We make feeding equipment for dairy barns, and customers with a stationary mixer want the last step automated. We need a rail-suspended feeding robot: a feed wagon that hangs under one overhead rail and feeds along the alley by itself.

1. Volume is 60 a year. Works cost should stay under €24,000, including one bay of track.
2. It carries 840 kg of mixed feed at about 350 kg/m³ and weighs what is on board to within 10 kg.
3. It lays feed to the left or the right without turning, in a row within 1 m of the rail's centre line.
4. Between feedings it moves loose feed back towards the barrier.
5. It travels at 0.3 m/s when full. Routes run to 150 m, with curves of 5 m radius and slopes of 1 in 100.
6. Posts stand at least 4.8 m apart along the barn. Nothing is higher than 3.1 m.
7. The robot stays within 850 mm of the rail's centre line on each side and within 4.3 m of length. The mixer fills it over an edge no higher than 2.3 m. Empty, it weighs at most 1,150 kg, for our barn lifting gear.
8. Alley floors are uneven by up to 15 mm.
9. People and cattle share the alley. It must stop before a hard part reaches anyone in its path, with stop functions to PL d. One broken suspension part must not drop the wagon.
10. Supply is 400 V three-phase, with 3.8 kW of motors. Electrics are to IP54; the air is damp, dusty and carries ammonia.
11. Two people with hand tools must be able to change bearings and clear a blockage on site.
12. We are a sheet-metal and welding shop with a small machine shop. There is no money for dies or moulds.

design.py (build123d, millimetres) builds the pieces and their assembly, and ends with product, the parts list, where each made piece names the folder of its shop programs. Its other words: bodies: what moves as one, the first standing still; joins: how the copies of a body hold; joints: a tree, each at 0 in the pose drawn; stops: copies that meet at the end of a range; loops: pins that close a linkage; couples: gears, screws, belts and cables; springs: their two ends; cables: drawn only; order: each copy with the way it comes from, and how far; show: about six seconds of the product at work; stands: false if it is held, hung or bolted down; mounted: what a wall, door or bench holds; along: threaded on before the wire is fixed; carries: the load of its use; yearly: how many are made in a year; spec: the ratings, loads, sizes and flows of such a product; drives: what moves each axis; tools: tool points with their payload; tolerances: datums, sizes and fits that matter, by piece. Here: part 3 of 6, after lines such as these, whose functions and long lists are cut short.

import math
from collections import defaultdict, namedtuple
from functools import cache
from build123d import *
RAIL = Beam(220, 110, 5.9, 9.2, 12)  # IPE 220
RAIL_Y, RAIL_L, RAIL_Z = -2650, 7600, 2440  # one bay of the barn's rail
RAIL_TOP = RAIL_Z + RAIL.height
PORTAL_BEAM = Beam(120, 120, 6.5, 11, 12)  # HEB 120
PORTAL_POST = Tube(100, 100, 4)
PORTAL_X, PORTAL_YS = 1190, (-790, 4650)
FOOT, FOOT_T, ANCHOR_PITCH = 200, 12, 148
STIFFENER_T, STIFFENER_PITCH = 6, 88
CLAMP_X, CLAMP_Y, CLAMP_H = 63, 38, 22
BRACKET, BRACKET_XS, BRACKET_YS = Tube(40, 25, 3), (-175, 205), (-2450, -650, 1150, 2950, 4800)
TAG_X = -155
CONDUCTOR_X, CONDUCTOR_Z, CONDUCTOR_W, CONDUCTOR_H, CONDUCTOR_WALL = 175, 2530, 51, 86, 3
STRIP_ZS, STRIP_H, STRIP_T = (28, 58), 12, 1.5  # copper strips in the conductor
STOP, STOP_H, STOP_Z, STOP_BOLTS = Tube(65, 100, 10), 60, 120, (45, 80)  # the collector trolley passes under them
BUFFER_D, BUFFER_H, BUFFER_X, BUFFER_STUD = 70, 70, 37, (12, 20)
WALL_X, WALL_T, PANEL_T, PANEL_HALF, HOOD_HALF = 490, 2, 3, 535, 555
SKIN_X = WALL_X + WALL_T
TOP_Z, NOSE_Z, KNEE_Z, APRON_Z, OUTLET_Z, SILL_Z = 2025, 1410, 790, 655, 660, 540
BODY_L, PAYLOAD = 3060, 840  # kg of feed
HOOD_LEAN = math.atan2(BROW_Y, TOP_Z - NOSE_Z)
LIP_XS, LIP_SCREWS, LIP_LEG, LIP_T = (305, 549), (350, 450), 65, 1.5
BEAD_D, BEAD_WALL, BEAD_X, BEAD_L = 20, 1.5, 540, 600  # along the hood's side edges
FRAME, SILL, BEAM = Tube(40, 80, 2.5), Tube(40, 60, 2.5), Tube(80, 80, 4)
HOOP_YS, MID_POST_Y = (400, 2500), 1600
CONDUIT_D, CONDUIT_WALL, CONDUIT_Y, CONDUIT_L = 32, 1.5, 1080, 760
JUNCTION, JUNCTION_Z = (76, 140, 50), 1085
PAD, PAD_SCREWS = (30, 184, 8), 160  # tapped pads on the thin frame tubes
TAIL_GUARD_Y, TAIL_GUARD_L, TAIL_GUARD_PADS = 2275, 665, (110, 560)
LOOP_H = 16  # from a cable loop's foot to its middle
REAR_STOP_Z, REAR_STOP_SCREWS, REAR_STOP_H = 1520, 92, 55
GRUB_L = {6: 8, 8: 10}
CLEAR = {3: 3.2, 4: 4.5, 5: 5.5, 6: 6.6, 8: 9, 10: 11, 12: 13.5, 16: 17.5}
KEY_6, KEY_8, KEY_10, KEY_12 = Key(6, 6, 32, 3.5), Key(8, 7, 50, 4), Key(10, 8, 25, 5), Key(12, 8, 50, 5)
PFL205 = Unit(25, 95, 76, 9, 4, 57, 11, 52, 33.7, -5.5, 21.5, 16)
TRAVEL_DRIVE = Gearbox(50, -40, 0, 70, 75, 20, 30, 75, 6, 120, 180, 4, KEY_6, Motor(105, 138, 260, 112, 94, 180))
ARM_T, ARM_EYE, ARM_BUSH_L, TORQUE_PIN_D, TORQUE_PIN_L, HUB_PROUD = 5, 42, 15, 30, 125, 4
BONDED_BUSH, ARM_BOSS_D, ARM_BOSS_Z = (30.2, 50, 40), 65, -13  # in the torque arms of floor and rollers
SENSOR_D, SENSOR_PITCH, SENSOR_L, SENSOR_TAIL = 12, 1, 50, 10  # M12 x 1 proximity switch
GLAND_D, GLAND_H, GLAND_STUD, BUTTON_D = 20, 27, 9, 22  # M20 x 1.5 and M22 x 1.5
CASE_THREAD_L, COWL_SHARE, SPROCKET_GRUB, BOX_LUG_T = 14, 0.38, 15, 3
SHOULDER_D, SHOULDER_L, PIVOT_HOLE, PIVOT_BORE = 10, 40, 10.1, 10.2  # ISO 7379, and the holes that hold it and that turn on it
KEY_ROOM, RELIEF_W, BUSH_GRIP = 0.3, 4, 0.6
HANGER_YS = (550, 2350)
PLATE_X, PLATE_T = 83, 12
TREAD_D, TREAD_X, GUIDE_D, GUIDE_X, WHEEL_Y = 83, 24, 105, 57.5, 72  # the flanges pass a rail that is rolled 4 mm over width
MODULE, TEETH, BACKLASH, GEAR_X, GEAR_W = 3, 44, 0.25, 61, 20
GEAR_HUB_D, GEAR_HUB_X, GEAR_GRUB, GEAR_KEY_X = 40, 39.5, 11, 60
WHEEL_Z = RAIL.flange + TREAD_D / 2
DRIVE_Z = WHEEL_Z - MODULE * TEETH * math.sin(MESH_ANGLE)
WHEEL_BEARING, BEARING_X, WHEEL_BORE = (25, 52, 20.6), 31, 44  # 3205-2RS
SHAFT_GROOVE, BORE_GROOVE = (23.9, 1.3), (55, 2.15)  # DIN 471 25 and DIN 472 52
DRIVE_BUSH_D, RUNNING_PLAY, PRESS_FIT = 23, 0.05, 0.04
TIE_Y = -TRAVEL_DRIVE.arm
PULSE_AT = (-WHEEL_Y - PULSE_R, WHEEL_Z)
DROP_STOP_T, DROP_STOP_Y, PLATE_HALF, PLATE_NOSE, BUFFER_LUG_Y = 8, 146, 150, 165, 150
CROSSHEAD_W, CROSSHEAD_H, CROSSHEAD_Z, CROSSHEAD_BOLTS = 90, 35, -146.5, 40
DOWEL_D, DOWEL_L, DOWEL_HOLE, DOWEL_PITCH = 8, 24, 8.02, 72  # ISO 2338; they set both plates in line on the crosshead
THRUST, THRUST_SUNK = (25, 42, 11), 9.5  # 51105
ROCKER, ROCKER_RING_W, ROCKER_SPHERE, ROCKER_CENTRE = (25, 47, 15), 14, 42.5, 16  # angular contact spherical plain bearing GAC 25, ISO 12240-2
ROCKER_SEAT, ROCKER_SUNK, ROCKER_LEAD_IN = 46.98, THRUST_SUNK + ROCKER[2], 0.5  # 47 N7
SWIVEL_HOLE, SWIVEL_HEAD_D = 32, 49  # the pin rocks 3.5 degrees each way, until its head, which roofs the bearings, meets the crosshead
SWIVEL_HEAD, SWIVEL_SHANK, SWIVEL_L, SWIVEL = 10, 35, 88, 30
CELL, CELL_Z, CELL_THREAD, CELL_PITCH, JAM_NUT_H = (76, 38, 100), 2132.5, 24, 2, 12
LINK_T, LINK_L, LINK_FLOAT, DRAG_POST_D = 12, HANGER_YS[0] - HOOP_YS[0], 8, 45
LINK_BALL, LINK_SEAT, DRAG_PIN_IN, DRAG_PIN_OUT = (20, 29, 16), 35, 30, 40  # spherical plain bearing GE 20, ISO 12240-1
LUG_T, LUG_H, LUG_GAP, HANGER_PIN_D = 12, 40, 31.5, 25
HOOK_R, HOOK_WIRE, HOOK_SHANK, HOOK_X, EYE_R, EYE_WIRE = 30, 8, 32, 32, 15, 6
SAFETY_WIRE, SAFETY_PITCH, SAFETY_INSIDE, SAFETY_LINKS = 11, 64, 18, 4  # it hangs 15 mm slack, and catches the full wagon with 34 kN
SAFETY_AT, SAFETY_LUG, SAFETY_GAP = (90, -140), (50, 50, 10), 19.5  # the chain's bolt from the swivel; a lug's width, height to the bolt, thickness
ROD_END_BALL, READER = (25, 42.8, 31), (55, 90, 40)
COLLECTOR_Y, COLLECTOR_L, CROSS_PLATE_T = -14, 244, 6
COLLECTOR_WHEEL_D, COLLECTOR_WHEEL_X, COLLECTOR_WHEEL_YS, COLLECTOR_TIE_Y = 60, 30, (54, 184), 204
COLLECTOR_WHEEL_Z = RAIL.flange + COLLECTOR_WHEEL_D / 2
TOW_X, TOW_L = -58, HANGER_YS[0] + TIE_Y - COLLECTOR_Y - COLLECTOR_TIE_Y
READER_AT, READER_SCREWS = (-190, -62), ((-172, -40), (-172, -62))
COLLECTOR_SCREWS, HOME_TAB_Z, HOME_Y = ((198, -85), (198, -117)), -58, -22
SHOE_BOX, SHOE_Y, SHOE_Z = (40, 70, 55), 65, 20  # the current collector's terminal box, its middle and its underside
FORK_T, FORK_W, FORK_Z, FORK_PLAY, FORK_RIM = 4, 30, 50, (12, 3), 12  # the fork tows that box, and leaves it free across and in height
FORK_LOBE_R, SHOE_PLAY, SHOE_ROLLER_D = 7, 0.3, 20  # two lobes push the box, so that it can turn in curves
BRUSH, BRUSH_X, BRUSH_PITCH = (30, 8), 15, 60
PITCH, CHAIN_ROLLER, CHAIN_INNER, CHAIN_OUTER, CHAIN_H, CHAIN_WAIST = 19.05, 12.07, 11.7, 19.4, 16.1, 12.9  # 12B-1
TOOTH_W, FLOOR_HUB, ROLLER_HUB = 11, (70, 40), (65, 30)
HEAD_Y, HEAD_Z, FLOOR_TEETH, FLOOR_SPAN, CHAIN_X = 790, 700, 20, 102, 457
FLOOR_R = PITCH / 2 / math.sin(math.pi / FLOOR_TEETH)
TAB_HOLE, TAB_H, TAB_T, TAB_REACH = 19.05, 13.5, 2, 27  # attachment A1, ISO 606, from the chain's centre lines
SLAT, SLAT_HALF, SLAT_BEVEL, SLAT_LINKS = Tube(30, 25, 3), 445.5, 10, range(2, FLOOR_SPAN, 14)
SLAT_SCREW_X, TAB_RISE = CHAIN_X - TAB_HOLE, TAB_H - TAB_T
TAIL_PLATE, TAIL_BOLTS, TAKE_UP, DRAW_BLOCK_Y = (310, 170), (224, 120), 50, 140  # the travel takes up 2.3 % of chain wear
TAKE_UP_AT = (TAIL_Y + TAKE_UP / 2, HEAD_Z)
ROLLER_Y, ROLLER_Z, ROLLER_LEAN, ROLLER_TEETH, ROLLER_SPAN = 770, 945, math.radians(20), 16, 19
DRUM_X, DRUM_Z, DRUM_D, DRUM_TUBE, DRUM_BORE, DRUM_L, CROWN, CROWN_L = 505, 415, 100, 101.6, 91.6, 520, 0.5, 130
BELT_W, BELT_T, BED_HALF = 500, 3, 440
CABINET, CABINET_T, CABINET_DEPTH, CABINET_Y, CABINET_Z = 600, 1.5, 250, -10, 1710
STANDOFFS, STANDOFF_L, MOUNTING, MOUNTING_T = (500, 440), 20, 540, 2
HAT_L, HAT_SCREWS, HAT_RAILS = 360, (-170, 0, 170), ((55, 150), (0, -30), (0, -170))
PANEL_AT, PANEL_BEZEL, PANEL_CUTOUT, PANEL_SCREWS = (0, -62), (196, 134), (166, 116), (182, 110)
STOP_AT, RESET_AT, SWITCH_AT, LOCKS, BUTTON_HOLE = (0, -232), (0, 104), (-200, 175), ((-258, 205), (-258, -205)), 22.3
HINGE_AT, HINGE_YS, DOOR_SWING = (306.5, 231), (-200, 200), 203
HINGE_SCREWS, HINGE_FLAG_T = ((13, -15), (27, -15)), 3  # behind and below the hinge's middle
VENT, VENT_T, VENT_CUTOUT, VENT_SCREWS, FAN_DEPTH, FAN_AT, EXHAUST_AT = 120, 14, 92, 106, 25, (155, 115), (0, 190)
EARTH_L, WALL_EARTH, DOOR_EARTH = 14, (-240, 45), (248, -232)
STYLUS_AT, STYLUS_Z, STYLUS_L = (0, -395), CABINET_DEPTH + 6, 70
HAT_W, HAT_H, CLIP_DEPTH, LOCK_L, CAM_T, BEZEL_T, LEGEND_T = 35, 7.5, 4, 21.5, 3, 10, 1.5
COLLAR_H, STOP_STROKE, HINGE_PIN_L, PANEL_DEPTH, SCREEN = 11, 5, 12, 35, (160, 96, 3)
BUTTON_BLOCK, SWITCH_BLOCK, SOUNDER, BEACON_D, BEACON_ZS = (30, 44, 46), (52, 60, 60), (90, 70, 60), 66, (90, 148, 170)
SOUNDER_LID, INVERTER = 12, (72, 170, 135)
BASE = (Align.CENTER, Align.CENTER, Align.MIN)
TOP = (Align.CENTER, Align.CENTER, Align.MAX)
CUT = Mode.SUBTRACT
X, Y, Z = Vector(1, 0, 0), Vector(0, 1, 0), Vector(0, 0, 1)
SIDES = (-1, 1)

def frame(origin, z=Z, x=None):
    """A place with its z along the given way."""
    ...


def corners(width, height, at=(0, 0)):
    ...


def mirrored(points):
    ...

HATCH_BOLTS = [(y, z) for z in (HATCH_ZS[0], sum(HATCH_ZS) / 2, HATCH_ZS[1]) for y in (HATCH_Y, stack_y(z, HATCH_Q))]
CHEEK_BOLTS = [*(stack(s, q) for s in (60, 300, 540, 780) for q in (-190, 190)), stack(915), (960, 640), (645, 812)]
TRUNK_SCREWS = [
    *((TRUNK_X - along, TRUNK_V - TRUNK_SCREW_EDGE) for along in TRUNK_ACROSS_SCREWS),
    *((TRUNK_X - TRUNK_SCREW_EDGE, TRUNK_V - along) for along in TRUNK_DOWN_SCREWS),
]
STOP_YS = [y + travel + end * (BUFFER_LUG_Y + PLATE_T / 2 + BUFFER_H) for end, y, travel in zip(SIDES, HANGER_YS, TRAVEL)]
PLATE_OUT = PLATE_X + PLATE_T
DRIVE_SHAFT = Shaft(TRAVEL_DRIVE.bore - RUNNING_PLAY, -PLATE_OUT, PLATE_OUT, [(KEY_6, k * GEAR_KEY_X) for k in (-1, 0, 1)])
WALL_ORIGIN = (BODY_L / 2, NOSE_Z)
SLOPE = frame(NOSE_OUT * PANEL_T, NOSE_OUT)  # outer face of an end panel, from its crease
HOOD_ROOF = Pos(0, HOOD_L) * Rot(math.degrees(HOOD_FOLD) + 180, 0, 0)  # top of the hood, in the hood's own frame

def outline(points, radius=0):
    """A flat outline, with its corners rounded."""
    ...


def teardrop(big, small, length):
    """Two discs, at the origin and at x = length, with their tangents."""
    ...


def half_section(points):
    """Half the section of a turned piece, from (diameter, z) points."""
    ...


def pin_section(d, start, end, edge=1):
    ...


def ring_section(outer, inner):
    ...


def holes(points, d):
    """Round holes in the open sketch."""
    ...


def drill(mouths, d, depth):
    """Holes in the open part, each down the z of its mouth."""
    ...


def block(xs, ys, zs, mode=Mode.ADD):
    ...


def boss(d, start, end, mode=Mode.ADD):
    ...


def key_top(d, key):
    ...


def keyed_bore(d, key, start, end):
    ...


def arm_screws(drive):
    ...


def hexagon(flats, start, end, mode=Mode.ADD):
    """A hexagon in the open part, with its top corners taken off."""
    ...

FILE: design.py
def make_strip_screw():
    with BuildPart() as screw:
        revolve(half_section([(0, -20), (4, -20), (5, -19.5), (5, -3.1), (11.2, 0), (0, 0)]))
        hexagon(3, -2.2, 0, CUT)
    return screw.part


def make_shoulder_screw(d, head, high, socket, thread_d, thread_l):
    with BuildPart() as screw:
        revolve(half_section([(0, 0), (head, 0), (head, high - 1), (head - 2, high), (0, high)]))
        boss(d, -SHOULDER_L, 0)
        revolve(pin_section(thread_d, -SHOULDER_L - thread_l, 0, 0.8))
        hexagon(socket, 3, high, CUT)
    return screw.part


def make_floor_anchor():
    with BuildPart() as anchor:
        revolve(pin_section(16, 0, FOOT_T + 24, 1.5))  # only the part that stands out of the concrete
    return anchor.part


def make_dowel_pin():
    with BuildPart() as pin:
        revolve(pin_section(DOWEL_D, 0, DOWEL_L, 0.8))
    return pin.part


def make_key(key):
    with BuildPart() as bar:
        with BuildSketch():
            SlotOverall(key.length, key.width)
        extrude(amount=key.height)
    return bar.part


def circlip(outer, inner, thick, eye_r):
    with BuildPart() as ring:
        with BuildSketch():
            add(ring_section(outer, inner))
            eyes = [(X * eye_r).rotate(Axis.Z, side * math.degrees(5 / eye_r)) for side in SIDES]
            with Locations(*eyes):
                Circle(2.2)
            Rectangle(outer, 5, align=(Align.MIN, Align.CENTER), mode=CUT)
            holes(eyes, 2)
        extrude(amount=thick)
    return ring.part


def make_shaft_circlip():
    return circlip(SHAFT_GROOVE[0] + 6, SHAFT_GROOVE[0], 1.2, 14.3)


def make_bore_circlip():
    return circlip(BORE_GROOVE[0], BORE_GROOVE[0] - 9, 2, 23.2)


def make_plate_standoff():
    with BuildPart() as standoff:
        hexagon(13, 0, STANDOFF_L)
        revolve(pin_section(8, -14, 1, 0.8))
        boss(8, 3, STANDOFF_L, CUT)
    return standoff.part


def make_sleeve(bore, outside, length):
    with BuildPart() as sleeve:
        extrude(ring_section(outside, bore), length)
    return sleeve.part


def make_conduit_bush():
    bore = CONDUIT_D - 2 * CONDUIT_WALL
    with BuildPart() as bush:
        revolve(half_section([(bore - 3, -12), (bore - 1, -12), (bore, -10), (bore, 0), (CONDUIT_D - 0.5, 0), (CONDUIT_D - 0.5, 3), (bore, 3), (bore - 3, 1)]))
    return bush.part


def make_rubber_ring(bore, neck, rim, grip, lip):
    """A grommet or bush that sits in a plate from z = -grip to 0."""
    with BuildPart() as ring:
        revolve(half_section([(bore, lip), (rim - 2, lip), (rim, 0), (neck, 0), (neck, -grip), (rim, -grip), (rim - 2, -grip - lip), (bore, -grip - lip)]))
    return ring.part


def make_bead_plug():
    with BuildPart() as plug:
        revolve(half_section([(0, 0), (BEAD_D, 0), (BEAD_D, 2), (BEAD_D - 2, 3), (0, 3)]))
        revolve(pin_section(BEAD_D - 2 * BEAD_WALL + BUSH_GRIP, -11, 1))
    return plug.part


# ---------------------------------------------------------------- bought: track


def beam_section(beam):
    with BuildSketch() as section:
        Rectangle(beam.width, beam.height, align=(Align.CENTER, Align.MIN))
        with Locations(*mirrored([((beam.width + beam.web) / 2, beam.height / 2)])):
            RectangleRounded(beam.width, beam.height - 2 * beam.flange, beam.root, mode=CUT)
    return section.sketch


def make_rail():
    with BuildPart() as rail:
        extrude(Plane.XZ * beam_section(RAIL), RAIL_L, dir=Y)
        drill([frame((RAIL.web / 2, y + end * along - RAIL_Y, STOP_Z), X) for end, y in zip(SIDES, STOP_YS) for along in STOP_BOLTS], CLEAR[10], RAIL.web)
    return rail.part


def make_portal_beam():
    with BuildPart() as beam:
        extrude(Plane.YZ * beam_section(PORTAL_BEAM), PORTAL_X + PORTAL_POST.w / 2, both=True)
        drill([frame(p, -Z) for p in corners(2 * CLAMP_X, 2 * CLAMP_Y)], CLEAR[12], PORTAL_BEAM.flange)
    return beam.part


def make_flange_clamp():
    edge = RAIL.width / 2 + 0.5 - CLAMP_X
    with BuildPart() as clamp:
        side = outline([(edge, 0), (22, 0), (22, 5 - CLAMP_H), (15, -CLAMP_H), (-15, -CLAMP_H), (-23, 7 - CLAMP_H), (-23, -RAIL.flange), (edge, -RAIL.flange)])
        extrude(Plane.XZ * side, 15, both=True)
        boss(13, -CLAMP_H, 0, CUT)
    return clamp.part


def conductor_outline(grow):
    with BuildSketch() as section, Locations((0, CONDUCTOR_H / 2)):
        RectangleRounded(CONDUCTOR_W + 2 * grow, CONDUCTOR_H + 2 * grow, 8 + grow)
    return Plane.XZ * section.sketch


def make_conductor_housing():
    with BuildPart() as housing:
        extrude(conductor_outline(0), RAIL_L, dir=Y)
        extrude(conductor_outline(-CONDUCTOR_WALL), RAIL_L, dir=Y, mode=CUT)
        block((-5.75, 5.75), (0, RAIL_L), (0, CONDUCTOR_WALL), CUT)
    return housing.part


def make_conductor_strip():
    with BuildPart() as strip:
        Box(STRIP_T, RAIL_L, STRIP_H, align=(Align.CENTER, Align.MIN, Align.CENTER))
    return strip.part


def make_conductor_end(length):
    with BuildPart() as cap:
        extrude(Pos(0, -25) * conductor_outline(3), length + 25, dir=Y)
        extrude(conductor_outline(0), 25, dir=-Y, mode=CUT)
    return cap.part


def make_conductor_hanger():
    top = RAIL_TOP - CONDUCTOR_Z
    with BuildPart() as hanger:
        extrude(conductor_outline(3), 15, both=True)
        split(bisect_by=Plane.XY.offset(CONDUCTOR_H / 3))
        hexagon(13, CONDUCTOR_H, top)
        revolve(pin_section(8, top - 2, top + 16))
        extrude(conductor_outline(0), 15, both=True, mode=CUT)
    return hanger.part


def make_current_collector():
    """A carriage that rolls in the conductor's housing, with two brushes on each strip; its rollers are drawn fixed."""
    low = CONDUCTOR_Z - RAIL_Z
    with BuildPart() as collector:
        with Locations((0, 0, SHOE_Z)):
            Box(*SHOE_BOX, align=BASE)
        fillet(collector.edges().filter_by(Axis.Z), 5)
        block((-4.5, 4.5), (-30, 30), (SHOE_Z, low + 10))
        block((-BRUSH_X, BRUSH_X), (-85, 85), (low + 7, low + 72))
        for z in (CONDUCTOR_WALL + SHOE_ROLLER_D / 2, CONDUCTOR_H - CONDUCTOR_WALL - SHOE_PLAY - SHOE_ROLLER_D / 2):  # carrying and guide rollers
            with Locations(*[frame((*p, low + z), X) for p in corners(24, 130)]):
                Cylinder(SHOE_ROLLER_D / 2, 8)
    return collector.part


def make_collector_brush():  # its spring lies inside the carriage
    with BuildPart() as brush:
        Box(*BRUSH, CONDUCTOR_W / 2 - CONDUCTOR_WALL - STRIP_T - BRUSH_X, align=BASE)
    return brush.part


def make_position_tag():
    end = BRACKET_XS[0] - TAG_X
    with BuildPart() as tag:
        block((end - 45, end), (-22, 22), (-7, 27))
        fillet(tag.edges(), 3)
        block((end, 14), (-15, 15), (0, 15))
        boss(8, 0, 15, CUT)
    return tag.part


def make_tag_reader():
    with BuildPart() as reader:
        Box(*READER, align=BASE)
        fillet(reader.edges().filter_by(Axis.Z), 14)
        fillet(reader.edges().group_by(Axis.Z)[-1], 4)
        with BuildSketch(frame((0, READER[1] / 2 - 6, READER[2] / 2), Y)):  # the antenna looks up at the tags, 230 mm away
            RectangleRounded(36, 28, 5)
        extrude(amount=10)
        drill([frame(Vector(p) - Vector(READER_AT), -Z) for p in READER_SCREWS], 6, 10)
    return reader.part


def make_home_magnet():
    with BuildPart() as magnet:
        revolve(pin_section(20, 0, 5, 0.2))
    return magnet.part


def make_rubber_buffer():
    with BuildPart() as buffer:
        boss(BUFFER_D, 0, BUFFER_H)
        fillet(buffer.edges().sort_by(Axis.Z)[-1], 2)
        revolve(pin_section(BUFFER_STUD[0], -BUFFER_STUD[1], 2))
    return buffer.part


# ---------------------------------------------------------------- bought: bearings, hangers and chains


def make_drive_bush():
    with BuildPart() as bush:
        revolve(half_section([(TRAVEL_DRIVE.bore, -10), (DRIVE_BUSH_D - 1, -10), (DRIVE_BUSH_D, -9), (DRIVE_BUSH_D, 0), (30, 0), (30, 1.5), (TRAVEL_DRIVE.bore, 1.5)]))
    return bush.part


def make_thrust_race(bore, outside):
    """One washer of the thrust bearing with its half of the caged balls."""
    with BuildPart() as race:
        extrude(ring_section(outside, bore), 3.7)
        extrude(ring_section(THRUST[1] - 3, THRUST[0] + 3), THRUST[2] / 2)
    return race.part


def make_rocker_cup():
    with BuildPart() as cup:
        revolve(pin_section(ROCKER[1], 0, ROCKER_RING_W, 0.5))
        with Locations((0, 0, ROCKER_CENTRE)):
            Sphere(ROCKER_SPHERE / 2 + 0.03, mode=CUT)
        boss(SWIVEL_HOLE, 0, ROCKER_RING_W, CUT)
    return cup.part


def make_rocker_ball():
    bore, _, high = ROCKER
    with BuildPart() as ball:
        with Locations((0, 0, ROCKER_CENTRE)):
            Sphere(ROCKER_SPHERE / 2)
        boss(ROCKER[1], high - ROCKER_RING_W, high, Mode.INTERSECT)
        boss(bore, 0, high, CUT)
    return ball.part


def make_square_housing(unit):
    with BuildPart() as housing:
        with BuildSketch():
            RectangleRounded(unit.side, unit.side, (unit.side - unit.bolts) / 2)
            holes(corners(unit.bolts, unit.bolts), unit.hole)
        extrude(amount=unit.flange)
        boss(unit.hub, 0, unit.height)
        fillet(housing.edges().sort_by(Axis.Z)[-1], 4)
        with Locations(frame((unit.hub / 2 - 1, 0, unit.flange + 7), X)):
            Cylinder(3.5, 12, align=BASE)  # grease nipple
        boss(unit.seat, unit.height - 4, unit.height, CUT)
        boss(unit.rim + 0.1, 0, unit.height, CUT)
    return housing.part


def oval_flange(grow=0):
    with BuildSketch() as flat:
        for turn in (0, 180):
            add(teardrop(35.5 + grow, (PFL205.side - PFL205.bolts) / 2 + grow, PFL205.bolts / 2), rotation=turn)
    return flat.sketch


def make_oval_housing():
    with BuildPart() as housing:
        revolve(pin_section(PFL205.hub, PFL205.flange - PFL205.height, PFL205.height, 4))
        extrude(oval_flange(), PFL205.flange)
        drill([(side * PFL205.bolts / 2, 0, PFL205.flange) for side in SIDES], PFL205.hole, PFL205.flange)
        boss(PFL205.rim + 0.1, -PFL205.height, PFL205.height, CUT)
    return housing.part


def make_bearing_cover():
    with BuildPart() as cover:
        extrude(oval_flange(2), 30)
        fillet(cover.edges().group_by(Axis.Z)[-1], 3)
        extrude(oval_flange(), 28, mode=CUT)
    return cover.part


def make_shaft_cap(unit):
    with BuildPart() as cap:
        boss(unit.seat, unit.height - 4, unit.ring_to + 9)
        fillet(cap.edges().sort_by(Axis.Z)[-1], 4)
        boss(unit.seat - 4, unit.height - 4, unit.ring_to + 7, CUT)
    return cap.part


def grub_size(unit):
    return 8 if unit.bore > 30 else 6


def make_bearing_insert(unit):
    with BuildPart() as ring:
        extrude(Pos(0, 0, unit.ring_from) * ring_section(unit.rim, unit.bore), unit.ring_to - unit.ring_from)
        drill([frame((unit.rim / 2, 0, unit.grub_at), X)], grub_size(unit), unit.rim / 2)
    return ring.part


def make_load_cell():
    wide, thick, high = CELL
    with BuildPart() as cell:
        Box(*CELL, align=BASE)
        for side in SIDES:
            with BuildSketch(Plane.XZ), Locations((side * 20, high / 2 + side * 17)):
                SlotCenterToCenter(wide, 6)
            extrude(amount=thick, both=True, mode=CUT)
        drill([frame((0, side * thick / 2, high / 2), Y * side) for side in SIDES], 22, 1)
        drill([Pos(0, 0, high), frame((0, 0, 0), -Z)], CELL_THREAD, 31)
    return cell.part


def make_rod_end():
    with BuildPart() as eye:
        with Locations(frame((0, 0, 0), X)):
            Cylinder(30, 22)
        revolve(pin_section(CELL_THREAD, 24, 94, 1.5))
        Sphere(ROD_END_BALL[1] / 2 + 0.03, rotation=(0, 90, 0), mode=CUT)
    return eye.part


def make_bearing_ball(bore, across, wide):
    with BuildPart() as ball:
        Sphere(across / 2)
        Cylinder(across, wide, mode=Mode.INTERSECT)
        Cylinder(bore / 2, wide, mode=CUT)
    return ball.part


def make_link_bearing():
    with BuildPart() as ring:
        revolve(pin_section(LINK_SEAT, -LINK_T / 2, LINK_T / 2, 0.5))
        Sphere(LINK_BALL[1] / 2 + 0.03, mode=CUT)
    return ring.part


def make_safety_hook():
    with BuildPart() as hook:
        Torus(HOOK_R, HOOK_WIRE)  # bowl and latch as one ring
        with Locations(frame((0, -HOOK_R, 0), -Y)):
            Cylinder(EYE_WIRE - 0.5, HOOK_SHANK - EYE_R, align=BASE)
        with Locations(frame((0, -HOOK_R - HOOK_SHANK, 0), X, Z)):
            Torus(EYE_R, EYE_WIRE)
    return hook.part


def make_safety_chain():
    """Along z from the inside of its first link; it is drawn straight, with its slack in the last link."""
    with BuildPart() as link:
        with BuildSketch(Plane.YZ, mode=Mode.PRIVATE) as middle:
            SlotOverall(SAFETY_PITCH + SAFETY_WIRE, SAFETY_INSIDE + SAFETY_WIRE, rotation=90)
        path = middle.sketch.wire()
        with BuildSketch(Plane(path @ 0, z_dir=path % 0)):
            Circle(SAFETY_WIRE / 2)
        sweep(path=path)
    return Part([Pos(0, 0, (k + 0.5) * (SAFETY_PITCH - 0.02)) * Rot(0, 0, 90 * k) * link.solid() for k in range(SAFETY_LINKS)])


def make_sprocket(teeth, hub, bore, key):
    """One tooth and the keyway point to +x."""
    r = PITCH / 2 / math.sin(math.pi / teeth)
    tip, root, half = 2 * r + 8.4, 2 * r - 10, TOOTH_W / 2
    with BuildPart() as sprocket:
        revolve(half_section([(0, -half), (root, -half), (tip, 2.5 - half), (tip, half - 2.5), (root, half), (hub[0], half), (hub[0], hub[1] - half), (0, hub[1] - half)]))
        gap = teardrop(CHAIN_ROLLER / 2 + 0.05, CHAIN_ROLLER / 2 + 3.5, 9)
        with BuildSketch(), PolarLocations(r, teeth, 180 / teeth):
            add(gap)
        extrude(amount=half, both=True, mode=CUT)
        keyed_bore(bore, key, -half, hub[1])
        drill([frame((hub[0] / 2, 0, SPROCKET_GRUB), X)], 8, hub[0] / 2 - key_top(bore, key))
    return sprocket.part

def chain_loop(teeth, span):
    """A closed chain round two equal sprockets; its plates are drawn as two bands."""
    r = PITCH / 2 / math.sin(math.pi / teeth)
    half_loop = [(Vector((k + 0.5) * PITCH, -r), -Y) for k in range(span)]
    for k in range(teeth // 2):
        outward = (-Y).rotate(Axis.Z, (k + 0.5) * 360 / teeth)
        half_loop.append((X * span * PITCH + outward * r, outward))
    pins = half_loop + [(X * span * PITCH - pin, -outward) for pin, outward in half_loop]
    waists = [((a + b) / 2, (m + n).normalized()) for (a, m), (b, n) in zip(pins, pins[1:] + pins[:1])]

    def edge(side):
        ends = [waist + outward * side * CHAIN_WAIST / 2 for waist, outward in waists]
        return Wire([Edge.make_three_point_arc(ends[k - 1], pin + outward * side * CHAIN_H / 2, ends[k]) for k, (pin, outward) in enumerate(pins)])

    band = Face(edge(1), [edge(-1)])
    with BuildPart() as chain:
        for side in SIDES:
            extrude(Pos(0, 0, side * CHAIN_INNER / 2) * band, (CHAIN_OUTER - CHAIN_INNER) / 2, dir=Z * side)
        with Locations(*[pin for pin, _ in pins]):
            Cylinder(CHAIN_ROLLER / 2, CHAIN_INNER)
    return chain.part


def make_roller_chain():
    return chain_loop(ROLLER_TEETH, ROLLER_SPAN)


def make_floor_chain():
    with BuildPart() as tab:
        block((-8, 8), (0, TAB_H), (CHAIN_INNER / 2 + 1, CHAIN_OUTER / 2))
        block((-8, 8), (TAB_RISE, TAB_H), (CHAIN_OUTER / 2, TAB_REACH))
        drill([frame((0, TAB_H, TAB_HOLE), Y)], CLEAR[6], TAB_T)
    with BuildPart() as chain:
        add(chain_loop(FLOOR_TEETH, FLOOR_SPAN))
        with Locations(*[frame((k * PITCH, run * FLOOR_R), Z, X * run) for k in SLAT_LINKS for run in SIDES]):
            add(tab.part)
    return chain.part


def make_cross_belt():
    with BuildPart() as belt:
        with BuildSketch(Plane.XZ):
            SlotCenterToCenter(2 * DRUM_X, DRUM_D + 2 * BELT_T)
            SlotCenterToCenter(2 * DRUM_X, DRUM_D, mode=CUT)
        extrude(amount=BELT_W / 2, both=True)
    return belt.part


# ---------------------------------------------------------------- bought: gearmotors


def motor_seat(drive):
    """The motor's flange in the frame of its gearbox."""
    return frame((drive.reach, drive.worm + drive.lift, drive.width / 2), X, -Z) * Rot(0, 0, drive.motor.box_turn)


def motor_gland(motor):
    return Vector(0, motor.top - 18, motor.box + 40)


def case_screws(drive):
    return [Vector(p).rotate(Axis.Z, drive.arm_angle) for p in arm_screws(drive)]


def make_gearbox(drive):
    barrel, worm_axis = drive.width - 8, frame((0, drive.worm, drive.width / 2), X)
    with BuildPart() as case:
        with BuildSketch():
            RectangleRounded(2 * drive.half, 2 * drive.half, drive.half / 4)
        extrude(amount=drive.width)
        with BuildSketch(*[Plane.XY.offset(drive.width * k / 11) for k in (3, 5, 7)]):  # cooling ribs
            add(ring_section(4 * drive.half, 2 * drive.half - 8))
        extrude(amount=drive.width / 11, mode=CUT)
        revolve(worm_axis * pin_section(barrel, -drive.half - 8, drive.reach, 5), Axis(worm_axis.position, X))
        with BuildSketch(worm_axis * Pos(drive.lift / 2, 0, drive.reach)):
            if drive.lift:
                SlotCenterToCenter(abs(drive.lift), drive.motor.flange)  # the helical first stage
            else:
                Circle(drive.motor.flange / 2)
        extrude(amount=-55 if drive.lift else -8)
        boss(drive.hub + 0.1, 0, drive.width, CUT)
        drill([frame(p, -Z) for p in case_screws(drive)], drive.screw, CASE_THREAD_L)
    return case.part


def make_hollow_shaft(drive):
    with BuildPart() as shaft:
        boss(drive.hub, -HUB_PROUD, drive.width + drive.collar)
        keyed_bore(drive.bore, drive.key, -HUB_PROUD, drive.width + drive.collar)
        if drive.collar > HUB_PROUD:
            drill([frame((-drive.hub / 2, 0, drive.width + drive.collar / 2), -X)], 8, drive.hub / 2)
    return shaft.part


def make_motor(motor):
    with BuildPart() as stator:
        boss(motor.flange, 0, 10)
        with BuildSketch(Plane.XY.offset(10)):
            Circle(motor.body / 2 - 12)
            with PolarLocations(motor.body / 2 - 9, 20):
                Rectangle(12, 3)
        extrude(amount=motor.length * (1 - COWL_SHARE) - 10)
        with BuildSketch(frame((0, motor.top, 20 + motor.box / 2), Y)):
            RectangleRounded(motor.box, motor.box, 10)
        extrude(amount=motor.body / 2 - 22 - motor.top)
        with Locations(motor_gland(motor)):
            Cylinder(12, 21, align=TOP)
    return stator.part


def make_fan_cowl(motor):
    with BuildPart() as cowl:
        boss(motor.body, motor.length * (1 - COWL_SHARE), motor.length)
        fillet(cowl.edges().sort_by(Axis.Z)[-1], 16)
        for d in range(40, motor.body - 36, 20):  # air inlet
            extrude(Pos(0, 0, motor.length) * ring_section(d, d - 12), -3, mode=CUT)
    return cowl.part


# ---------------------------------------------------------------- bought: electrics and cabinet fittings


def make_proximity_switch():
    with BuildPart() as switch:
        revolve(pin_section(SENSOR_D, 0, SENSOR_L, 0.6))
        boss(8, SENSOR_L, SENSOR_L + SENSOR_TAIL)
    return switch.part


def make_cable_gland():
    with BuildPart() as gland:
        boss(24, 0, GLAND_H)
        fillet(gland.edges().sort_by(Axis.Z)[-1], 4.5)
        hexagon(25, 0, 6.5)
        hexagon(25, 7.5, 17)
        boss(GLAND_D, -GLAND_STUD, 0)
        boss(13, -GLAND_STUD, GLAND_H, CUT)
    return gland.part


def lugged_box(size, pitch):
    """A small enclosure with two fixing lugs along y."""
    with BuildPart() as box:
        Box(*size, align=BASE)
        fillet(box.edges().filter_by(Axis.Z), 6)
        fillet(box.edges().group_by(Axis.Z)[-1], 2)
        drill([(*p, size[2]) for p in corners(size[0] - 14, size[1] - 14)], 6, 2)  # lid screws
        with BuildSketch():
            SlotCenterToCenter(pitch, 18, rotation=90)
            holes([(0, side * pitch / 2) for side in SIDES], CLEAR[5])
        extrude(amount=BOX_LUG_T)
    return box.part


def make_junction_box():
    return lugged_box(JUNCTION, PAD_SCREWS)


def make_stop_station():
    with BuildPart() as station:
        add(lugged_box((68, 68, REAR_STOP_H), REAR_STOP_SCREWS))
        boss(29.5, REAR_STOP_H, REAR_STOP_H + COLLAR_H)
        boss(18.2, REAR_STOP_H - 4, REAR_STOP_H + COLLAR_H, CUT)
    return station.part


def make_button_collar(across=29.5):
    with BuildPart() as collar:
        boss(across, 0, COLLAR_H)
        fillet(collar.edges().sort_by(Axis.Z)[-1], 2)
        boss(BUTTON_D, -14, 0)
        boss(18.2, -4, COLLAR_H, CUT)
    return collar.part


def make_mushroom_head():
    with BuildPart() as head:
        boss(40, 20, 39)
        fillet(head.edges().sort_by(Axis.Z)[-1], 9)
        boss(18, STOP_STROKE - 4, 20)
    return head.part


def make_reset_cap():
    with BuildPart() as cap:
        boss(26, COLLAR_H + 3, COLLAR_H + 8)
        fillet(cap.edges().sort_by(Axis.Z)[-1], 2)
        boss(18, -1, COLLAR_H + 3)
    return cap.part


def make_switch_knob():
    with BuildPart() as knob:
        boss(52, COLLAR_H + 0.3, COLLAR_H + 8)
        with BuildSketch(Plane.XY.offset(COLLAR_H + 8)):
            SlotOverall(50, 14, rotation=90)
        extrude(amount=18, taper=4)
        boss(18, -3.8, COLLAR_H + 1)
    return knob.part


def make_contact_block(size):
    """What screws on a button from behind the door."""
    with BuildPart() as contacts:
        with Locations((0, 0, 8)):
            Box(size[0], size[1], size[2] - 8, align=BASE)
        fillet(contacts.edges().filter_by(Axis.Z), 3)
        boss(29, 0, 8)
        boss(BUTTON_D, 0, 15, CUT)
    return contacts.part


def make_stop_disc():
    return make_sleeve(BUTTON_HOLE, 90, LEGEND_T)


def make_legend_holder():
    with BuildPart() as holder:
        with BuildSketch():
            with Locations((0, 10)):
                RectangleRounded(36, 56, 4)
            holes([(0, 0)], BUTTON_HOLE)
        extrude(amount=LEGEND_T)
    return holder.part


def make_switch_plate():
    with BuildPart() as plate:
        with BuildSketch():
            with Locations((0, 6)):
                SlotOverall(80, 68, rotation=90)
            holes([(0, 0)], BUTTON_HOLE)
        extrude(amount=LEGEND_T)
    return plate.part


def make_touch_panel():
    with BuildPart() as panel:
        with BuildSketch():
            RectangleRounded(*PANEL_BEZEL, 6)
        extrude(amount=BEZEL_T)
        chamfer(panel.edges().group_by(Axis.Z)[-1], 2)
        Box(PANEL_CUTOUT[0] - 2, PANEL_CUTOUT[1] - 2, PANEL_DEPTH, align=TOP)
        with Locations((0, 0, BEZEL_T)):
            Box(*SCREEN, align=TOP, mode=CUT)
        drill([frame(p, -Z) for p in corners(*PANEL_SCREWS)], 4, 8)
    return panel.part


def make_touch_screen():
    with BuildPart() as screen:
        Box(*SCREEN[:2], SCREEN[2] - 1, align=BASE)
    return screen.part


def make_lock_housing():
    with BuildPart() as housing:
        with BuildSketch():
            RectangleRounded(34, 34, 4)
        extrude(amount=5, taper=10)
        boss(GLAND_D, 0.3 - LOCK_L, 0)
        boss(12.1, -LOCK_L, 0, CUT)
        boss(16.2, -3, 5, CUT)
    return housing.part


def make_lock_spindle():
    with BuildPart() as spindle:
        boss(16, -3, 0)
        boss(12, -LOCK_L, 0)
        block((-1.5, 1.5), (-6, 6), (0, 4))  # double-bit drive
        block((-4, 4), (-4, 4), (0.2 - LOCK_L - CAM_T, -LOCK_L))
        boss(6, -LOCK_L - CAM_T, -9, CUT)
    return spindle.part


def make_lock_cam():
    with BuildPart() as cam:
        with BuildSketch():
            with Locations((-12, 0)):
                RectangleRounded(44, 18, 6)
            Rectangle(8.1, 8.1, mode=CUT)
        extrude(amount=-CAM_T)
        ramps = outline([(-9, -CAM_T), (9, -CAM_T), (9, -2.6), (3, 0), (-3, 0), (-9, -2.6)])  # they draw the door on to its gasket
        extrude(Plane.YZ * ramps, 40, both=True, mode=Mode.INTERSECT)
    return cam.part


def make_hinge_half(side):
    """A lift-off hinge along z; the lower half (-1) has the pin and is screwed on, the upper one is welded."""
    with BuildPart() as half:
        revolve(half_section([(0, 0), (12, 0), (12, side * 27), (7, side * 30), (0, side * 30)]))
        flag = (CABINET / 2 - HINGE_AT[0], CABINET / 2 - HINGE_AT[0] + HINGE_FLAG_T)
        if side < 0:
            block(flag, (2, 35), (-26, -2))
            drill([frame((flag[1], *p), X) for p in HINGE_SCREWS], CLEAR[5], HINGE_FLAG_T)
            revolve(pin_section(7, -2, HINGE_PIN_L))
        else:
            block(flag, (-15, -2), (2, 26))
            boss(7.1, 0, HINGE_PIN_L + 2, CUT)
    return half.part


def make_beacon_base():
    with BuildPart() as base:
        revolve(half_section([(0, -GLAND_STUD), (GLAND_D, -GLAND_STUD), (GLAND_D, 0), (56, 0), (50, 8), (50, BEACON_ZS[0] - 16), (BEACON_D, BEACON_ZS[0] - 8), (BEACON_D, BEACON_ZS[0]), (0, BEACON_ZS[0])]))
    return base.part


def make_beacon_lens():
    with BuildPart() as lens:
        boss(BEACON_D, *BEACON_ZS[:2])
    return lens.part


def make_beacon_cap():
    with BuildPart() as cap:
        boss(BEACON_D, *BEACON_ZS[1:])
        fillet(cap.edges().sort_by(Axis.Z)[-1], 8)
    return cap.part


def make_aerial():
    with BuildPart() as aerial:
        revolve(half_section([(0, -GLAND_STUD), (GLAND_D, -GLAND_STUD), (GLAND_D, 0), (28, 0), (26, 12), (14, 20), (12, 82), (8, 85), (0, 85)]))
    return aerial.part


def make_sounder():
    with BuildPart() as sounder:
        Box(*SOUNDER[:2], SOUNDER[2] - SOUNDER_LID, align=BASE)
        fillet(sounder.edges().filter_by(Axis.Z), 6)
        boss(GLAND_D, -GLAND_STUD, 0)
    return sounder.part


def make_sounder_lid():
    with BuildPart() as lid:
        with BuildSketch(Pos(0, 0, SOUNDER[2])):
            RectangleRounded(*SOUNDER[:2], 6)
        extrude(amount=-SOUNDER_LID)
        fillet(lid.edges().group_by(Axis.Z)[-1], 3)
        for d in (24, 40, 56):
            extrude(Pos(0, 0, SOUNDER[2]) * ring_section(d, d - 8), -3, mode=CUT)
    return lid.part


def make_exhaust_filter():
    with BuildPart() as grille:
        with BuildSketch():
            RectangleRounded(VENT, VENT, 5)
            with GridLocations(0, 11, 1, 8):
                Rectangle(VENT_CUTOUT - 8, 7, mode=CUT)
        extrude(amount=VENT_T)
        drill([frame(p, -Z) for p in corners(VENT_SCREWS, VENT_SCREWS)], 4, 8)
    return grille.part


def make_filter_fan():
    with BuildPart() as fan:
        add(make_exhaust_filter())
        with BuildSketch():  # frame, struts and hub
            RectangleRounded(VENT_CUTOUT - 2, VENT_CUTOUT - 2, 4)
            Circle(VENT_CUTOUT / 2 - 5, mode=CUT)
            Circle(17)
            for turn in (45, 135):
                Rectangle(VENT_CUTOUT, 4, rotation=turn)
        extrude(amount=-FAN_DEPTH)
    return fan.part


def make_cable_loop():
    with BuildPart() as loop:
        Box(30, 14, 3, align=BASE)
        with Locations(frame((0, 0, LOOP_H), Y)):
            Torus(13.5, 2)
    return loop.part


def make_earth_stud():
    with BuildPart() as stud:
        boss(18, 0, 2)
        block((-3.15, 3.15), (-0.4, 0.4), (0, EARTH_L))  # flat tab 6.3 x 0.8, DIN 46244
    return stud.part


def make_stylus():
    with BuildPart() as stylus:
        revolve(half_section([(0, 20), (2, 20), (2, 0), (5, 0), (9, 4), (9, 35), (4, 42), (3, STYLUS_L), (0, STYLUS_L)]))
    return stylus.part


def make_hat_rail():  # EN 60715 TH 35 x 7.5
    half = [(HAT_W / 2, HAT_H), (12.5, HAT_H), (12.5, 1), (-12.5, 1), (-12.5, HAT_H), (-HAT_W / 2, HAT_H)]
    under = [(-HAT_W / 2, HAT_H - 1), (-13.5, HAT_H - 1), (-13.5, 0), (13.5, 0), (13.5, HAT_H - 1), (HAT_W / 2, HAT_H - 1)]
    with BuildPart() as rail:
        extrude(Plane.YZ * outline(half + under), HAT_L / 2, both=True)
        drill([(along, 0, 1) for along in HAT_SCREWS], CLEAR[4], 1)
    return rail.part


def make_rail_module(size):
    """Switchgear that clips on a hat rail TH 35, with a step for its terminals above and below."""
    wide, high, deep = size
    with BuildPart() as module:
        block((-wide / 2, wide / 2), (-high / 2, high / 2), (-CLIP_DEPTH, deep - 15))
        block((-wide / 2, wide / 2), (15 - high / 2, high / 2 - 15), (0, deep))
        block((-wide / 2, wide / 2), (-HAT_W / 2, HAT_W / 2), (-CLIP_DEPTH, 0), CUT)
        with Locations((0, 0, deep - 15)), GridLocations(12, high - 15, int(wide / 13), 2):
            Cylinder(3, 4, align=TOP, mode=CUT)
    return module.part


# ---------------------------------------------------------------- where each copy goes, in the order of assembly

PLACES, BODIES, JOINS, JOINTS, COUPLES, STOPS, SPRINGS = defaultdict(list), defaultdict(list), [], [], [], [], []
MOTORS, LEADS = {}, {}  # by drive: motor and output; by electric part: its body and the place where its cable leaves
HERE = Location()


def xyz(vector):
    return [round(v, 5) + 0.0 for v in vector]


class Bench:
    """A list of assembly steps. Places and paths count from the bench's origin, and copies belong to its body."""

    def __init__(self, body, origin=HERE, steps=None):
        self.body, self.origin, self.steps = body, origin, [] if steps is None else steps

    def at(self, place=HERE, body=None):
        return Bench(body or self.body, self.origin * place, self.steps)

    def aside(self, place=HERE, body=None):
        return Bench(body or self.body, self.origin * place)

    def point(self, at=(0, 0, 0)):
        return (self.origin * Pos(at)).position

    def way(self, vector):
        return self.point(vector) - self.point()

    def copy(self, piece, place=HERE, body=None, **joins):
        PLACES[piece].append(self.origin * place)
        name = f"{piece}-{len(PLACES[piece])}"
        BODIES[body or self.body].append(name)
        for how, others in joins.items():
            JOINS.extend([name, other, how] for other in ([others] if isinstance(others, str) else others))
        return name

    def bring(self, copies, *path):
        step = {"put": copies}
        if len(path) == 1:
            step |= {"from": xyz(self.way(path[0].normalized())), "travel": round(path[0].length, 1)}
        elif path:
            step["path"] = [xyz(self.way(move)) for move in path]
        self.steps.append(step)

    def put(self, piece, place, *path, body=None, **joins):
        name = self.copy(piece, place, body, **joins)
        self.bring([name], *path)
        return name

    def push(self, piece, place, travel, body=None, via=(), **joins):
        """Puts a copy in down its own z; via is the rest of its way out."""
        return self.put(piece, place, place.z_axis.direction * travel, *via, body=body, **joins)

    def wind(self, piece, place, how="wound", **joins):
        name = self.copy(piece, place, **joins)
        self.steps.append({"put": [name], "in_place": how})
        return name

    def fit(self, name, group, *path):
        self.steps.append({"group": name, "steps": group.steps})
        self.bring([f"@{name}"], *path)

    def bolt(self, d, length, seat, grip=None, via=(), nut="Nut", head_via=()):
        """A flange bolt, with a nut behind the grip unless it goes into a thread."""
        self.push(f"Bolt M{d}x{length}", seat, length + 1, via=head_via if grip else via)
        if grip:
            self.push(f"{nut} M{d}", behind(seat, grip), length - grip + 1, via=via)

    def weld_nut(self, d, seat, sheet):
        self.push(f"Weld nut M{d}", seat, 5, weld=sheet)

    def key(self, key, d, z, shaft):
        return self.push(f"Key {key.width}x{key.height}x{key.length}", frame((d / 2 - key.depth, 0, z), X, Z), key.height, press=shaft)

    def grub(self, d, tip):
        self.push(f"Grub screw M{d}", tip * Pos(0, 0, GRUB_L[d]), 20)

    def studded(self, piece, place, seats, way, **joins):
        """A panel that gets its studs before it is welded in."""
        group = self.aside(place)
        panel = group.put(piece, HERE, **joins)
        for seat in seats:
            group.at(seat).put("Clinch stud", Pos(0, 0, -PANEL_T), Z * -20, press=panel)
        self.fit(piece.lower(), group, way)
        return panel

    def sensor(self, name, tip, nut_at, piece="Proximity switch"):
        self.push(piece, tip, nut_at + 1)
        self.push("Switch nut", tip * Pos(0, 0, nut_at), SENSOR_L + SENSOR_TAIL - nut_at + 1)
        self.lead(name, tip * Pos(0, 0, SENSOR_L + SENSOR_TAIL))

    def earth(self, name, seat, metal):
        self.push("Earth stud", seat, 30, weld=metal)
        self.lead(f"{name} earth", seat * Pos(0, 0, EARTH_L))

    def lead(self, name, place):
        LEADS[name] = self.at(place)

    def joint(self, moves, kind="hinge", name=None, **more):
        """A joint on this bench's body, about or along its z."""
        JOINTS.append({"name": name or moves, "type": kind, "on": self.body, "moves": moves, "at": xyz(self.point()), "axis": xyz(self.way(Z)), **more})


def behind(seat, grip):
    return seat * frame((0, 0, -grip), -Z)


def on_wall(side, x, at, toward=Y):
    """A place that looks outward from the left (-1) or right (1) wall."""
    return frame((side * x, *at), X * side, toward)


def gearmotor(bench, kind, drive, arm_piece, turns, key_way):
    """Builds a gearmotor with its torque arm; its hollow shaft belongs to the body that it turns."""
    group = bench.aside()
    seat = motor_seat(drive)
    output = bench.origin.inverse() * frame(bench.point(), bench.way(Z), key_way)
    motor, shaft = group.copy(f"{kind} motor", seat), group.copy(f"{kind} hollow shaft", output, turns)
    group.bring([group.copy(f"{kind} gearbox"), motor, group.copy(f"{kind} fan cowl", seat), shaft])
    along = group.at(Rot(0, 0, drive.arm_angle))
    lever = along.aside()
    arm = lever.put(arm_piece, HERE)
    if arm_piece == "Feed torque arm":
        eye = Pos(drive.arm, 0, ARM_BOSS_Z)
        bush = lever.push("Bonded bush", eye, 50, press=lever.push("Arm boss", eye, 30, weld=arm))
    else:
        bush = lever.put("Rubber bush", Pos(drive.arm, 0), Z * -20, press=arm)
    along.fit(f"{turns} torque arm", lever, Z * -40)
    for point in arm_screws(drive):
        along.bolt(drive.screw, 2 * drive.screw, frame((*point, -ARM_T), -Z))
    MOTORS[turns] = [motor, shaft]
    group.lead(f"{turns} motor", seat * Pos(motor_gland(drive.motor)))
    return group, bush, output


def feed_gearmotor(bench, kind, drive, arm_piece, turns, key_way):
    group, _, output = gearmotor(bench, kind, drive, arm_piece, turns, key_way)
    bench.fit(f"{turns} gearmotor", group, Z * 160)
    bench.at(output, turns).grub(8, frame((-drive.bore / 2, 0, drive.width + drive.collar / 2), -X))


def erect_track(track):
    for y in PORTAL_YS:
        portal = track.aside(Pos(0, y))
        beam = portal.put("Portal beam", Pos(0, 0, RAIL_TOP))
        for x in (-PORTAL_X, PORTAL_X):
            for off, face in corners(STIFFENER_PITCH, PORTAL_BEAM.web):
                portal.put("Portal stiffener", frame((x + off, face, RAIL_TOP + PORTAL_BEAM.height / 2), X, Y * face), Y * face * 20, weld=beam)
            post = portal.put("Portal post", Pos(x, 0, FOOT_T), Z * -20, weld=beam)
            portal.put("Portal foot", Pos(x, 0), Z * -20, weld=post)
            for point in corners(ANCHOR_PITCH, ANCHOR_PITCH, (x, 0)):
                portal.push("Floor anchor", Pos(point), 40)
                portal.push("Nut M16", Pos(*point, FOOT_T), 30)
        if y == PORTAL_YS[1]:
            rail = track.put("Rail", Pos(0, RAIL_Y, RAIL_Z), Z * -300)
            track.earth("rail", frame((RAIL.web / 2, RAIL_Y + RAIL_L - 40, RAIL_TOP - 40), X), rail)
        track.fit(f"portal at {y}", portal, Z * 3000)

    def clamp(at, length, grip):
        place = frame((*at, RAIL_TOP), Z, X * at[0])
        track.at(place).put("Flange clamp", HERE, Z * -20)
        track.bolt(12, length, behind(place, CLAMP_H), CLAMP_H + grip)

    for y in PORTAL_YS:
        for point in corners(2 * CLAMP_X, 2 * CLAMP_Y, (0, y)):
            clamp(point, 50, PORTAL_BEAM.flange)
    hangers = []
    for y in BRACKET_YS:
        track.put("Conductor bracket", frame((0, y, RAIL_TOP), X), Z * 30)
        for side in SIDES:
            clamp((side * CLAMP_X, y), 40, BRACKET.wall)
        track.push("Position tag", Pos(TAG_X, y, RAIL_TOP + BRACKET.wall), 40)
        track.bolt(8, 16, frame((TAG_X, y, RAIL_TOP), -Z))
        hangers.append(track.put("Conductor hanger", Pos(CONDUCTOR_X, y, CONDUCTOR_Z), Z * -20))
        track.push("Nut M8", Pos(CONDUCTOR_X, y, RAIL_TOP + BRACKET.wall), 30)
    line = track.at(Pos(CONDUCTOR_X, RAIL_Y, CONDUCTOR_Z))
    strips = [line.copy("Conductor strip", Pos(side * (CONDUCTOR_W / 2 - CONDUCTOR_WALL - STRIP_T / 2), 0, z)) for side in SIDES for z in STRIP_ZS]
    line.bring([line.copy("Conductor housing", clamp=hangers), *strips, line.copy("Conductor feed box", Pos(0, RAIL_L))], Z * -100)
    track.put("Home magnet", frame((0, COLLECTOR_Y - CROSS_PLATE_T + HOME_Y, RAIL_Z), -Z), Z * -10, magnet=rail)
    return rail


def bolt_end_stops(track):
    for end, y in zip(SIDES, STOP_YS):
        for side in SIDES:
            stop = track.at(frame((side * RAIL.web / 2, y, RAIL_Z + STOP_Z), Z * side * end, X * side))
            stop.put("End stop", HERE, X * 60)
            stop.push("Rubber buffer", frame((BUFFER_X, 0, 0), -Y), 25)
        for along in STOP_BOLTS:
            grip = RAIL.web + 2 * STOP.wall
            track.bolt(10, 40, frame((-grip / 2, y + end * along, RAIL_Z + STOP_Z), -X), grip)


def build_trolley(trolley, end, rail):
    """A driven trolley with its swivel and load cell; returns its last rubber bush, at the front the tow link's."""
    drive = f"{end} drive"
    axis = frame((0, 0, DRIVE_Z), X, -Y)
    trolley.at(axis).joint(drive)
    shaft_bench = trolley.at(axis, drive)
    shaft = shaft_bench.put("Drive shaft", HERE)
    shaft_bench.key(KEY_6, DRIVE_SHAFT.d, 0, shaft)
    motor, bush, _ = gearmotor(trolley.at(frame((-TRAVEL_DRIVE.width / 2, 0, DRIVE_Z), X)), "Travel", TRAVEL_DRIVE, "Travel torque arm", drive, trolley.way(-Y))
    trolley.fit(f"{end} gearmotor", motor, X * 150)
    gears = {}
    for side in SIDES:
        shaft_bench.key(KEY_6, DRIVE_SHAFT.d, side * GEAR_KEY_X, shaft)
        hub = trolley.at(frame((side * GEAR_HUB_X, 0, DRIVE_Z), X * side, -Y), drive)
        gears[side] = hub.push("Drive gear", HERE, 60)
        hub.grub(6, frame((key_top(DRIVE_SHAFT.d, KEY_6), 0, GEAR_GRUB), X))
    tie = trolley.put("Tie bar", frame((0, TIE_Y, DRIVE_Z), X), X * -180, press=bush)
    bowl = Vector(HOOK_X, TIE_Y, DRIVE_Z + TORQUE_PIN_D / 2 + HOOK_WIRE - HOOK_R)
    hook_eye = bowl - Z * (HOOK_R + HOOK_SHANK)
    fall = (Vector(*SAFETY_AT, TOP_Z + SAFETY_LUG[1] - RAIL_Z) - hook_eye).normalized()
    hook = trolley.put("Safety hook", frame(bowl, (fall.X, fall.Y, 0), Z.cross(fall)), X * 120, rests=tie)  # its latch shuts it round the bar
    trolley.wind("Safety chain", frame(hook_eye + fall * (EYE_R - EYE_WIRE - 0.1), fall, Y.cross(fall)), "threaded", linked=hook)
    if end == "front":
        tow = trolley.aside(frame((TOW_X, TIE_Y - TOW_L / 2, DRIVE_Z), X))
        link = tow.put("Tow link", HERE)
        tow.push("Rubber bush", Pos(TOW_L / 2, 0, ARM_T / 2), 20, press=[link, tie])
        bush = tow.push("Rubber bush", Pos(-TOW_L / 2, 0, ARM_T / 2), 20, press=link)
        trolley.fit("tow link", tow, X * -60)

    for side in SIDES:
        cheek = trolley.aside()
        plate = cheek.put("Trolley plate", frame((min(side * PLATE_X, side * PLATE_OUT), 0, 0), X))
        for y in (-DROP_STOP_Y, DROP_STOP_Y):
            cheek.put("Drop stop", frame((0, y, 0), -Y * side, X * side), X * side * -20, weld=plate)
        cheek.put("Buffer lug", frame((0, -BUFFER_LUG_Y, 0), -Y * side, X * side), X * side * -20, weld=plate)
        cheek.push("Drive bush", frame((side * PLATE_X, 0, DRIVE_Z), -X * side), 15, press=plate)
        for y in (-WHEEL_Y, WHEEL_Y):
            turns = f"{end} wheel {len(PLACES['Trolley wheel']) % 4 + 1}"
            tooth = Y.rotate(Axis.X, 2 * math.degrees(math.atan2(WHEEL_Z - DRIVE_Z, y)) + 180 / TEETH)
            hub = cheek.aside(frame((0, y, WHEEL_Z), X * side, tooth))
            wheel = hub.put("Trolley wheel", Pos(0, 0, TREAD_X), body=turns)
            inner = hub.copy("Wheel bearing inner ring", Pos(0, 0, BEARING_X))
            hub.bring([hub.copy("Wheel bearing outer ring", Pos(0, 0, BEARING_X), turns, press=wheel), inner], Z * -30)  # seat N7
            hub.push("Bore circlip", frame((0, 0, BEARING_X), -Z), 10, turns, snap=wheel)
            flat_up = hub.origin.inverse() * cheek.origin * on_wall(side, PLATE_X, (y, WHEEL_Z), Z)
            axle = hub.push("Wheel axle", flat_up, 60, press=inner)  # the bearing seat is k5, drawn at its nominal size
            hub.push("Shaft circlip", frame((0, 0, BEARING_X), -Z), 10, snap=axle)
            cheek.fit(turns, hub, X * side * -40)
            cheek.push("Nut M16", on_wall(side, PLATE_OUT, (y, WHEEL_Z)), 25)
            trolley.at(frame((side * BEARING_X, y, WHEEL_Z), X)).joint(turns)
            if turns.endswith("1"):
                COUPLES.append({"follows": turns, "drive": "travel", "friction": True, "between": [rail, wheel]})
                COUPLES.append({"follows": drive, "drive": turns, "ratio": -1, "between": [gears[side], wheel]})
            else:
                COUPLES.append({"follows": turns, "drive": drive, "ratio": -1, "between": [wheel, gears[side]]})
        trolley.fit(f"{end} trolley side {side}", cheek, X * side * 80)
        trolley.bolt(12, 30, on_wall(side, PLATE_OUT, (TIE_Y, DRIVE_Z)))
        if side < 0:
            head = trolley.aside(Pos(0, 0, CROSSHEAD_Z))
            crosshead = head.put("Crosshead", HERE)
            rocker = Pos(0, 0, -ROCKER_SUNK)
            head.bring([head.copy("Rocker bearing cup", rocker, press=crosshead), head.copy("Rocker bearing ball", rocker)], Z * 30)
            for x, y in corners(2 * (PLATE_OUT - DOWEL_L), DOWEL_PITCH):
                head.push("Dowel pin", frame((x, y, -CROSSHEAD_H / 2), X * x), 20, press=crosshead)
            top = Pos(0, 0, THRUST[2] - THRUST_SUNK)
            head.bring([head.copy("Thrust bearing housing washer", Pos(0, 0, -THRUST_SUNK)), head.copy("Thrust bearing shaft washer", behind(top, 0), "wagon")], Z * 20)
            head.push("Swivel pin", top, SWIVEL_L + 5, "wagon")
            trolley.fit(f"{end} crosshead", head, X * 20, Z * -120)
        for y in (-CROSSHEAD_BOLTS / 2, CROSSHEAD_BOLTS / 2):
            trolley.bolt(12, 30, on_wall(side, PLATE_OUT, (y, CROSSHEAD_Z - CROSSHEAD_H / 2)))
    trolley.sensor(f"{end} pulses", on_wall(-1, GEAR_X + GEAR_W + 1.5, PULSE_AT), PLATE_OUT - GEAR_X - GEAR_W - 1.5)

    cell = trolley.at(Pos(0, 0, CELL_Z - RAIL_Z), "wagon")
    cell.put("Jam nut M24", Pos(0, 0, CELL[2] + LINK_T), Z * -50)
    drag = cell.aside(frame((0, 0, CELL[2]), Z, -Y))
    link, seat = drag.put("Drag link", HERE), Pos(LINK_L, 0, LINK_T / 2)
    drag.bring([drag.copy("Link bearing", seat, press=link), drag.copy("Link bearing ball", seat)], Z * 20)
    cell.fit(f"{end} drag link", drag, Z * -50)
    cell.put("Load cell", frame((0, 0, 0), Z, Y), Z * -40)
    cell.lead(f"{end} cell", frame((0, -CELL[0] / 2, CELL[2] / 2), -Y))
    eye = cell.aside()
    centre = Pos(0, 0, TOP_Z + LUG_H - CELL_Z)
    eye.bring([eye.copy("Rod end", centre), eye.copy("Rod end ball", centre * frame((0, 0, 0), X))])
    eye.put("Jam nut M24", frame((0, 0, 0), -Z), Z * 50)
    cell.fit(f"{end} rod end", eye, Z * -40)
    return bush


def build_collector(trolley, tow_bush, rail):
    tie_at = (COLLECTOR_Y + COLLECTOR_TIE_Y, DRIVE_Z)
    trolley.put("Tie bar", frame((0, *tie_at), X), X * -60, press=tow_bush)
    car = trolley.aside(Pos(0, COLLECTOR_Y))
    plate = car.put("Collector cross plate", frame((0, 0, 0), -Y))
    car.put("Home tab", Pos(0, -CROSS_PLATE_T, HOME_TAB_Z), Y * -10, weld=plate)
    for side in SIDES:
        car.put("Collector side", frame((min(side * PLATE_X, side * PLATE_OUT), 0, 0), X), Y * 10, weld=plate)
    for side in SIDES:
        for y in COLLECTOR_WHEEL_YS:
            turns = f"collector wheel {len(PLACES['Collector wheel']) + 1}"
            wheel = car.put("Collector wheel", on_wall(side, COLLECTOR_WHEEL_X, (y, COLLECTOR_WHEEL_Z)), Z * 150, body=turns)
            car.put("Shoulder screw", frame((side * (PLATE_X - SHOULDER_L), y, COLLECTOR_WHEEL_Z), -X * side), X * side * -66, Z * 150)
            car.at(frame((side * (PLATE_X - SHOULDER_L), y, COLLECTOR_WHEEL_Z), X)).joint(turns)
            COUPLES.append({"follows": turns, "drive": "travel", "friction": True, "between": [rail, wheel]})
    front = car.at(frame((0, -CROSS_PLATE_T, 0), -Y))
    front.push("Tag reader", Pos(READER_AT), 10)
    front.lead("reader", Pos(READER_AT) * frame((0, -READER[1] / 2, READER[2] / 2), -Y))
    for point in READER_SCREWS:
        front.bolt(6, 12, behind(Pos(point), CROSS_PLATE_T))
    car.put("Collector fork", HERE, X * 100)
    for point in COLLECTOR_SCREWS:
        front.bolt(8, 20, Pos(point), CROSS_PLATE_T + FORK_T)
    shoe = car.at(Pos(CONDUCTOR_X, SHOE_Y))
    seats = [frame((x, y, CONDUCTOR_Z - RAIL_Z + z), X * x, Y) for x, y in corners(2 * BRUSH_X, BRUSH_PITCH) for z in STRIP_ZS]
    shoe.bring([shoe.copy("Current collector"), *(shoe.copy("Collector brush", seat) for seat in seats)], Z * 120)
    car.lead("collector", frame((CONDUCTOR_X - 10, SHOE_Y, SHOE_Z), -Z))
    car.sensor("home", frame((0, HOME_Y - CROSS_PLATE_T, HOME_TAB_Z + 44), -Z), 44, "Home switch")
    trolley.fit("collector trolley", car, Y * -300)
    for side in SIDES:
        trolley.bolt(12, 30, on_wall(side, PLATE_OUT, tie_at))


NOSE_END = Pos(0, 0, NOSE_Z)
TAIL_END = Pos(0, BODY_L, NOSE_Z) * Rot(0, 0, 180)
HOOD_IN = Vector(0, math.cos(HOOD_LEAN), -math.sin(HOOD_LEAN))
HOOD_PLACE = frame(Z * NOSE_Z - HOOD_IN * PANEL_T, HOOD_IN, -X)
CABINET_PLACE = frame((0, CABINET_Y, CABINET_Z), -Y)
FRAME_X = SKIN_X + FRAME.w / 2
LIP_SEATS = [HOOD_ROOF * Pos(x, -LIP_LEG / 2) for x in LIP_SCREWS]
TRUNK_SEATS = [SLOPE * Pos(point) for point in TRUNK_SCREWS]
STATION_PLACE = frame((0, -PANEL_T, REAR_STOP_Z - NOSE_Z), -Y, Z)
STATION_SEATS = [STATION_PLACE * Pos(0, side * REAR_STOP_SCREWS / 2) for side in SIDES]
JUNCTION_PAD = on_wall(1, SKIN_X + FRAME.w, (HOOP_YS[0], JUNCTION_Z))
GUARD_PADS = {side: [frame((side * FRAME_X, TAIL_GUARD_Y + y, SILL_Z), -Z) for y in TAIL_GUARD_PADS] for side in SIDES}
SIDE_CONDUIT = (SKIN_X + SILL.w + CONDUIT_D / 2, SILL_Z + SILL.h / 2)
SAFETY_BOLTS = {end: Vector(0, y, TOP_Z + SAFETY_LUG[1]) - Vector(SAFETY_AT) * end for end, y in zip(SIDES, HANGER_YS)}


def set_up_wall(wagon, side, **joins):
    """A side wall gets its weld nuts while it lies flat."""
    group = wagon.aside()
    wall = group.put("Side wall", frame((min(side * WALL_X, side * SKIN_X), *WALL_ORIGIN), X), **joins)
    for d, points in ((8, CHEEK_BOLTS + HATCH_BOLTS), (10, corners(*TAIL_BOLTS, TAKE_UP_AT))):
        for point in points:
            group.weld_nut(d, behind(on_wall(side, SKIN_X, point), WALL_T), wall)
    wagon.fit(f"side wall {side}", group, X * side * 60)
    return wall
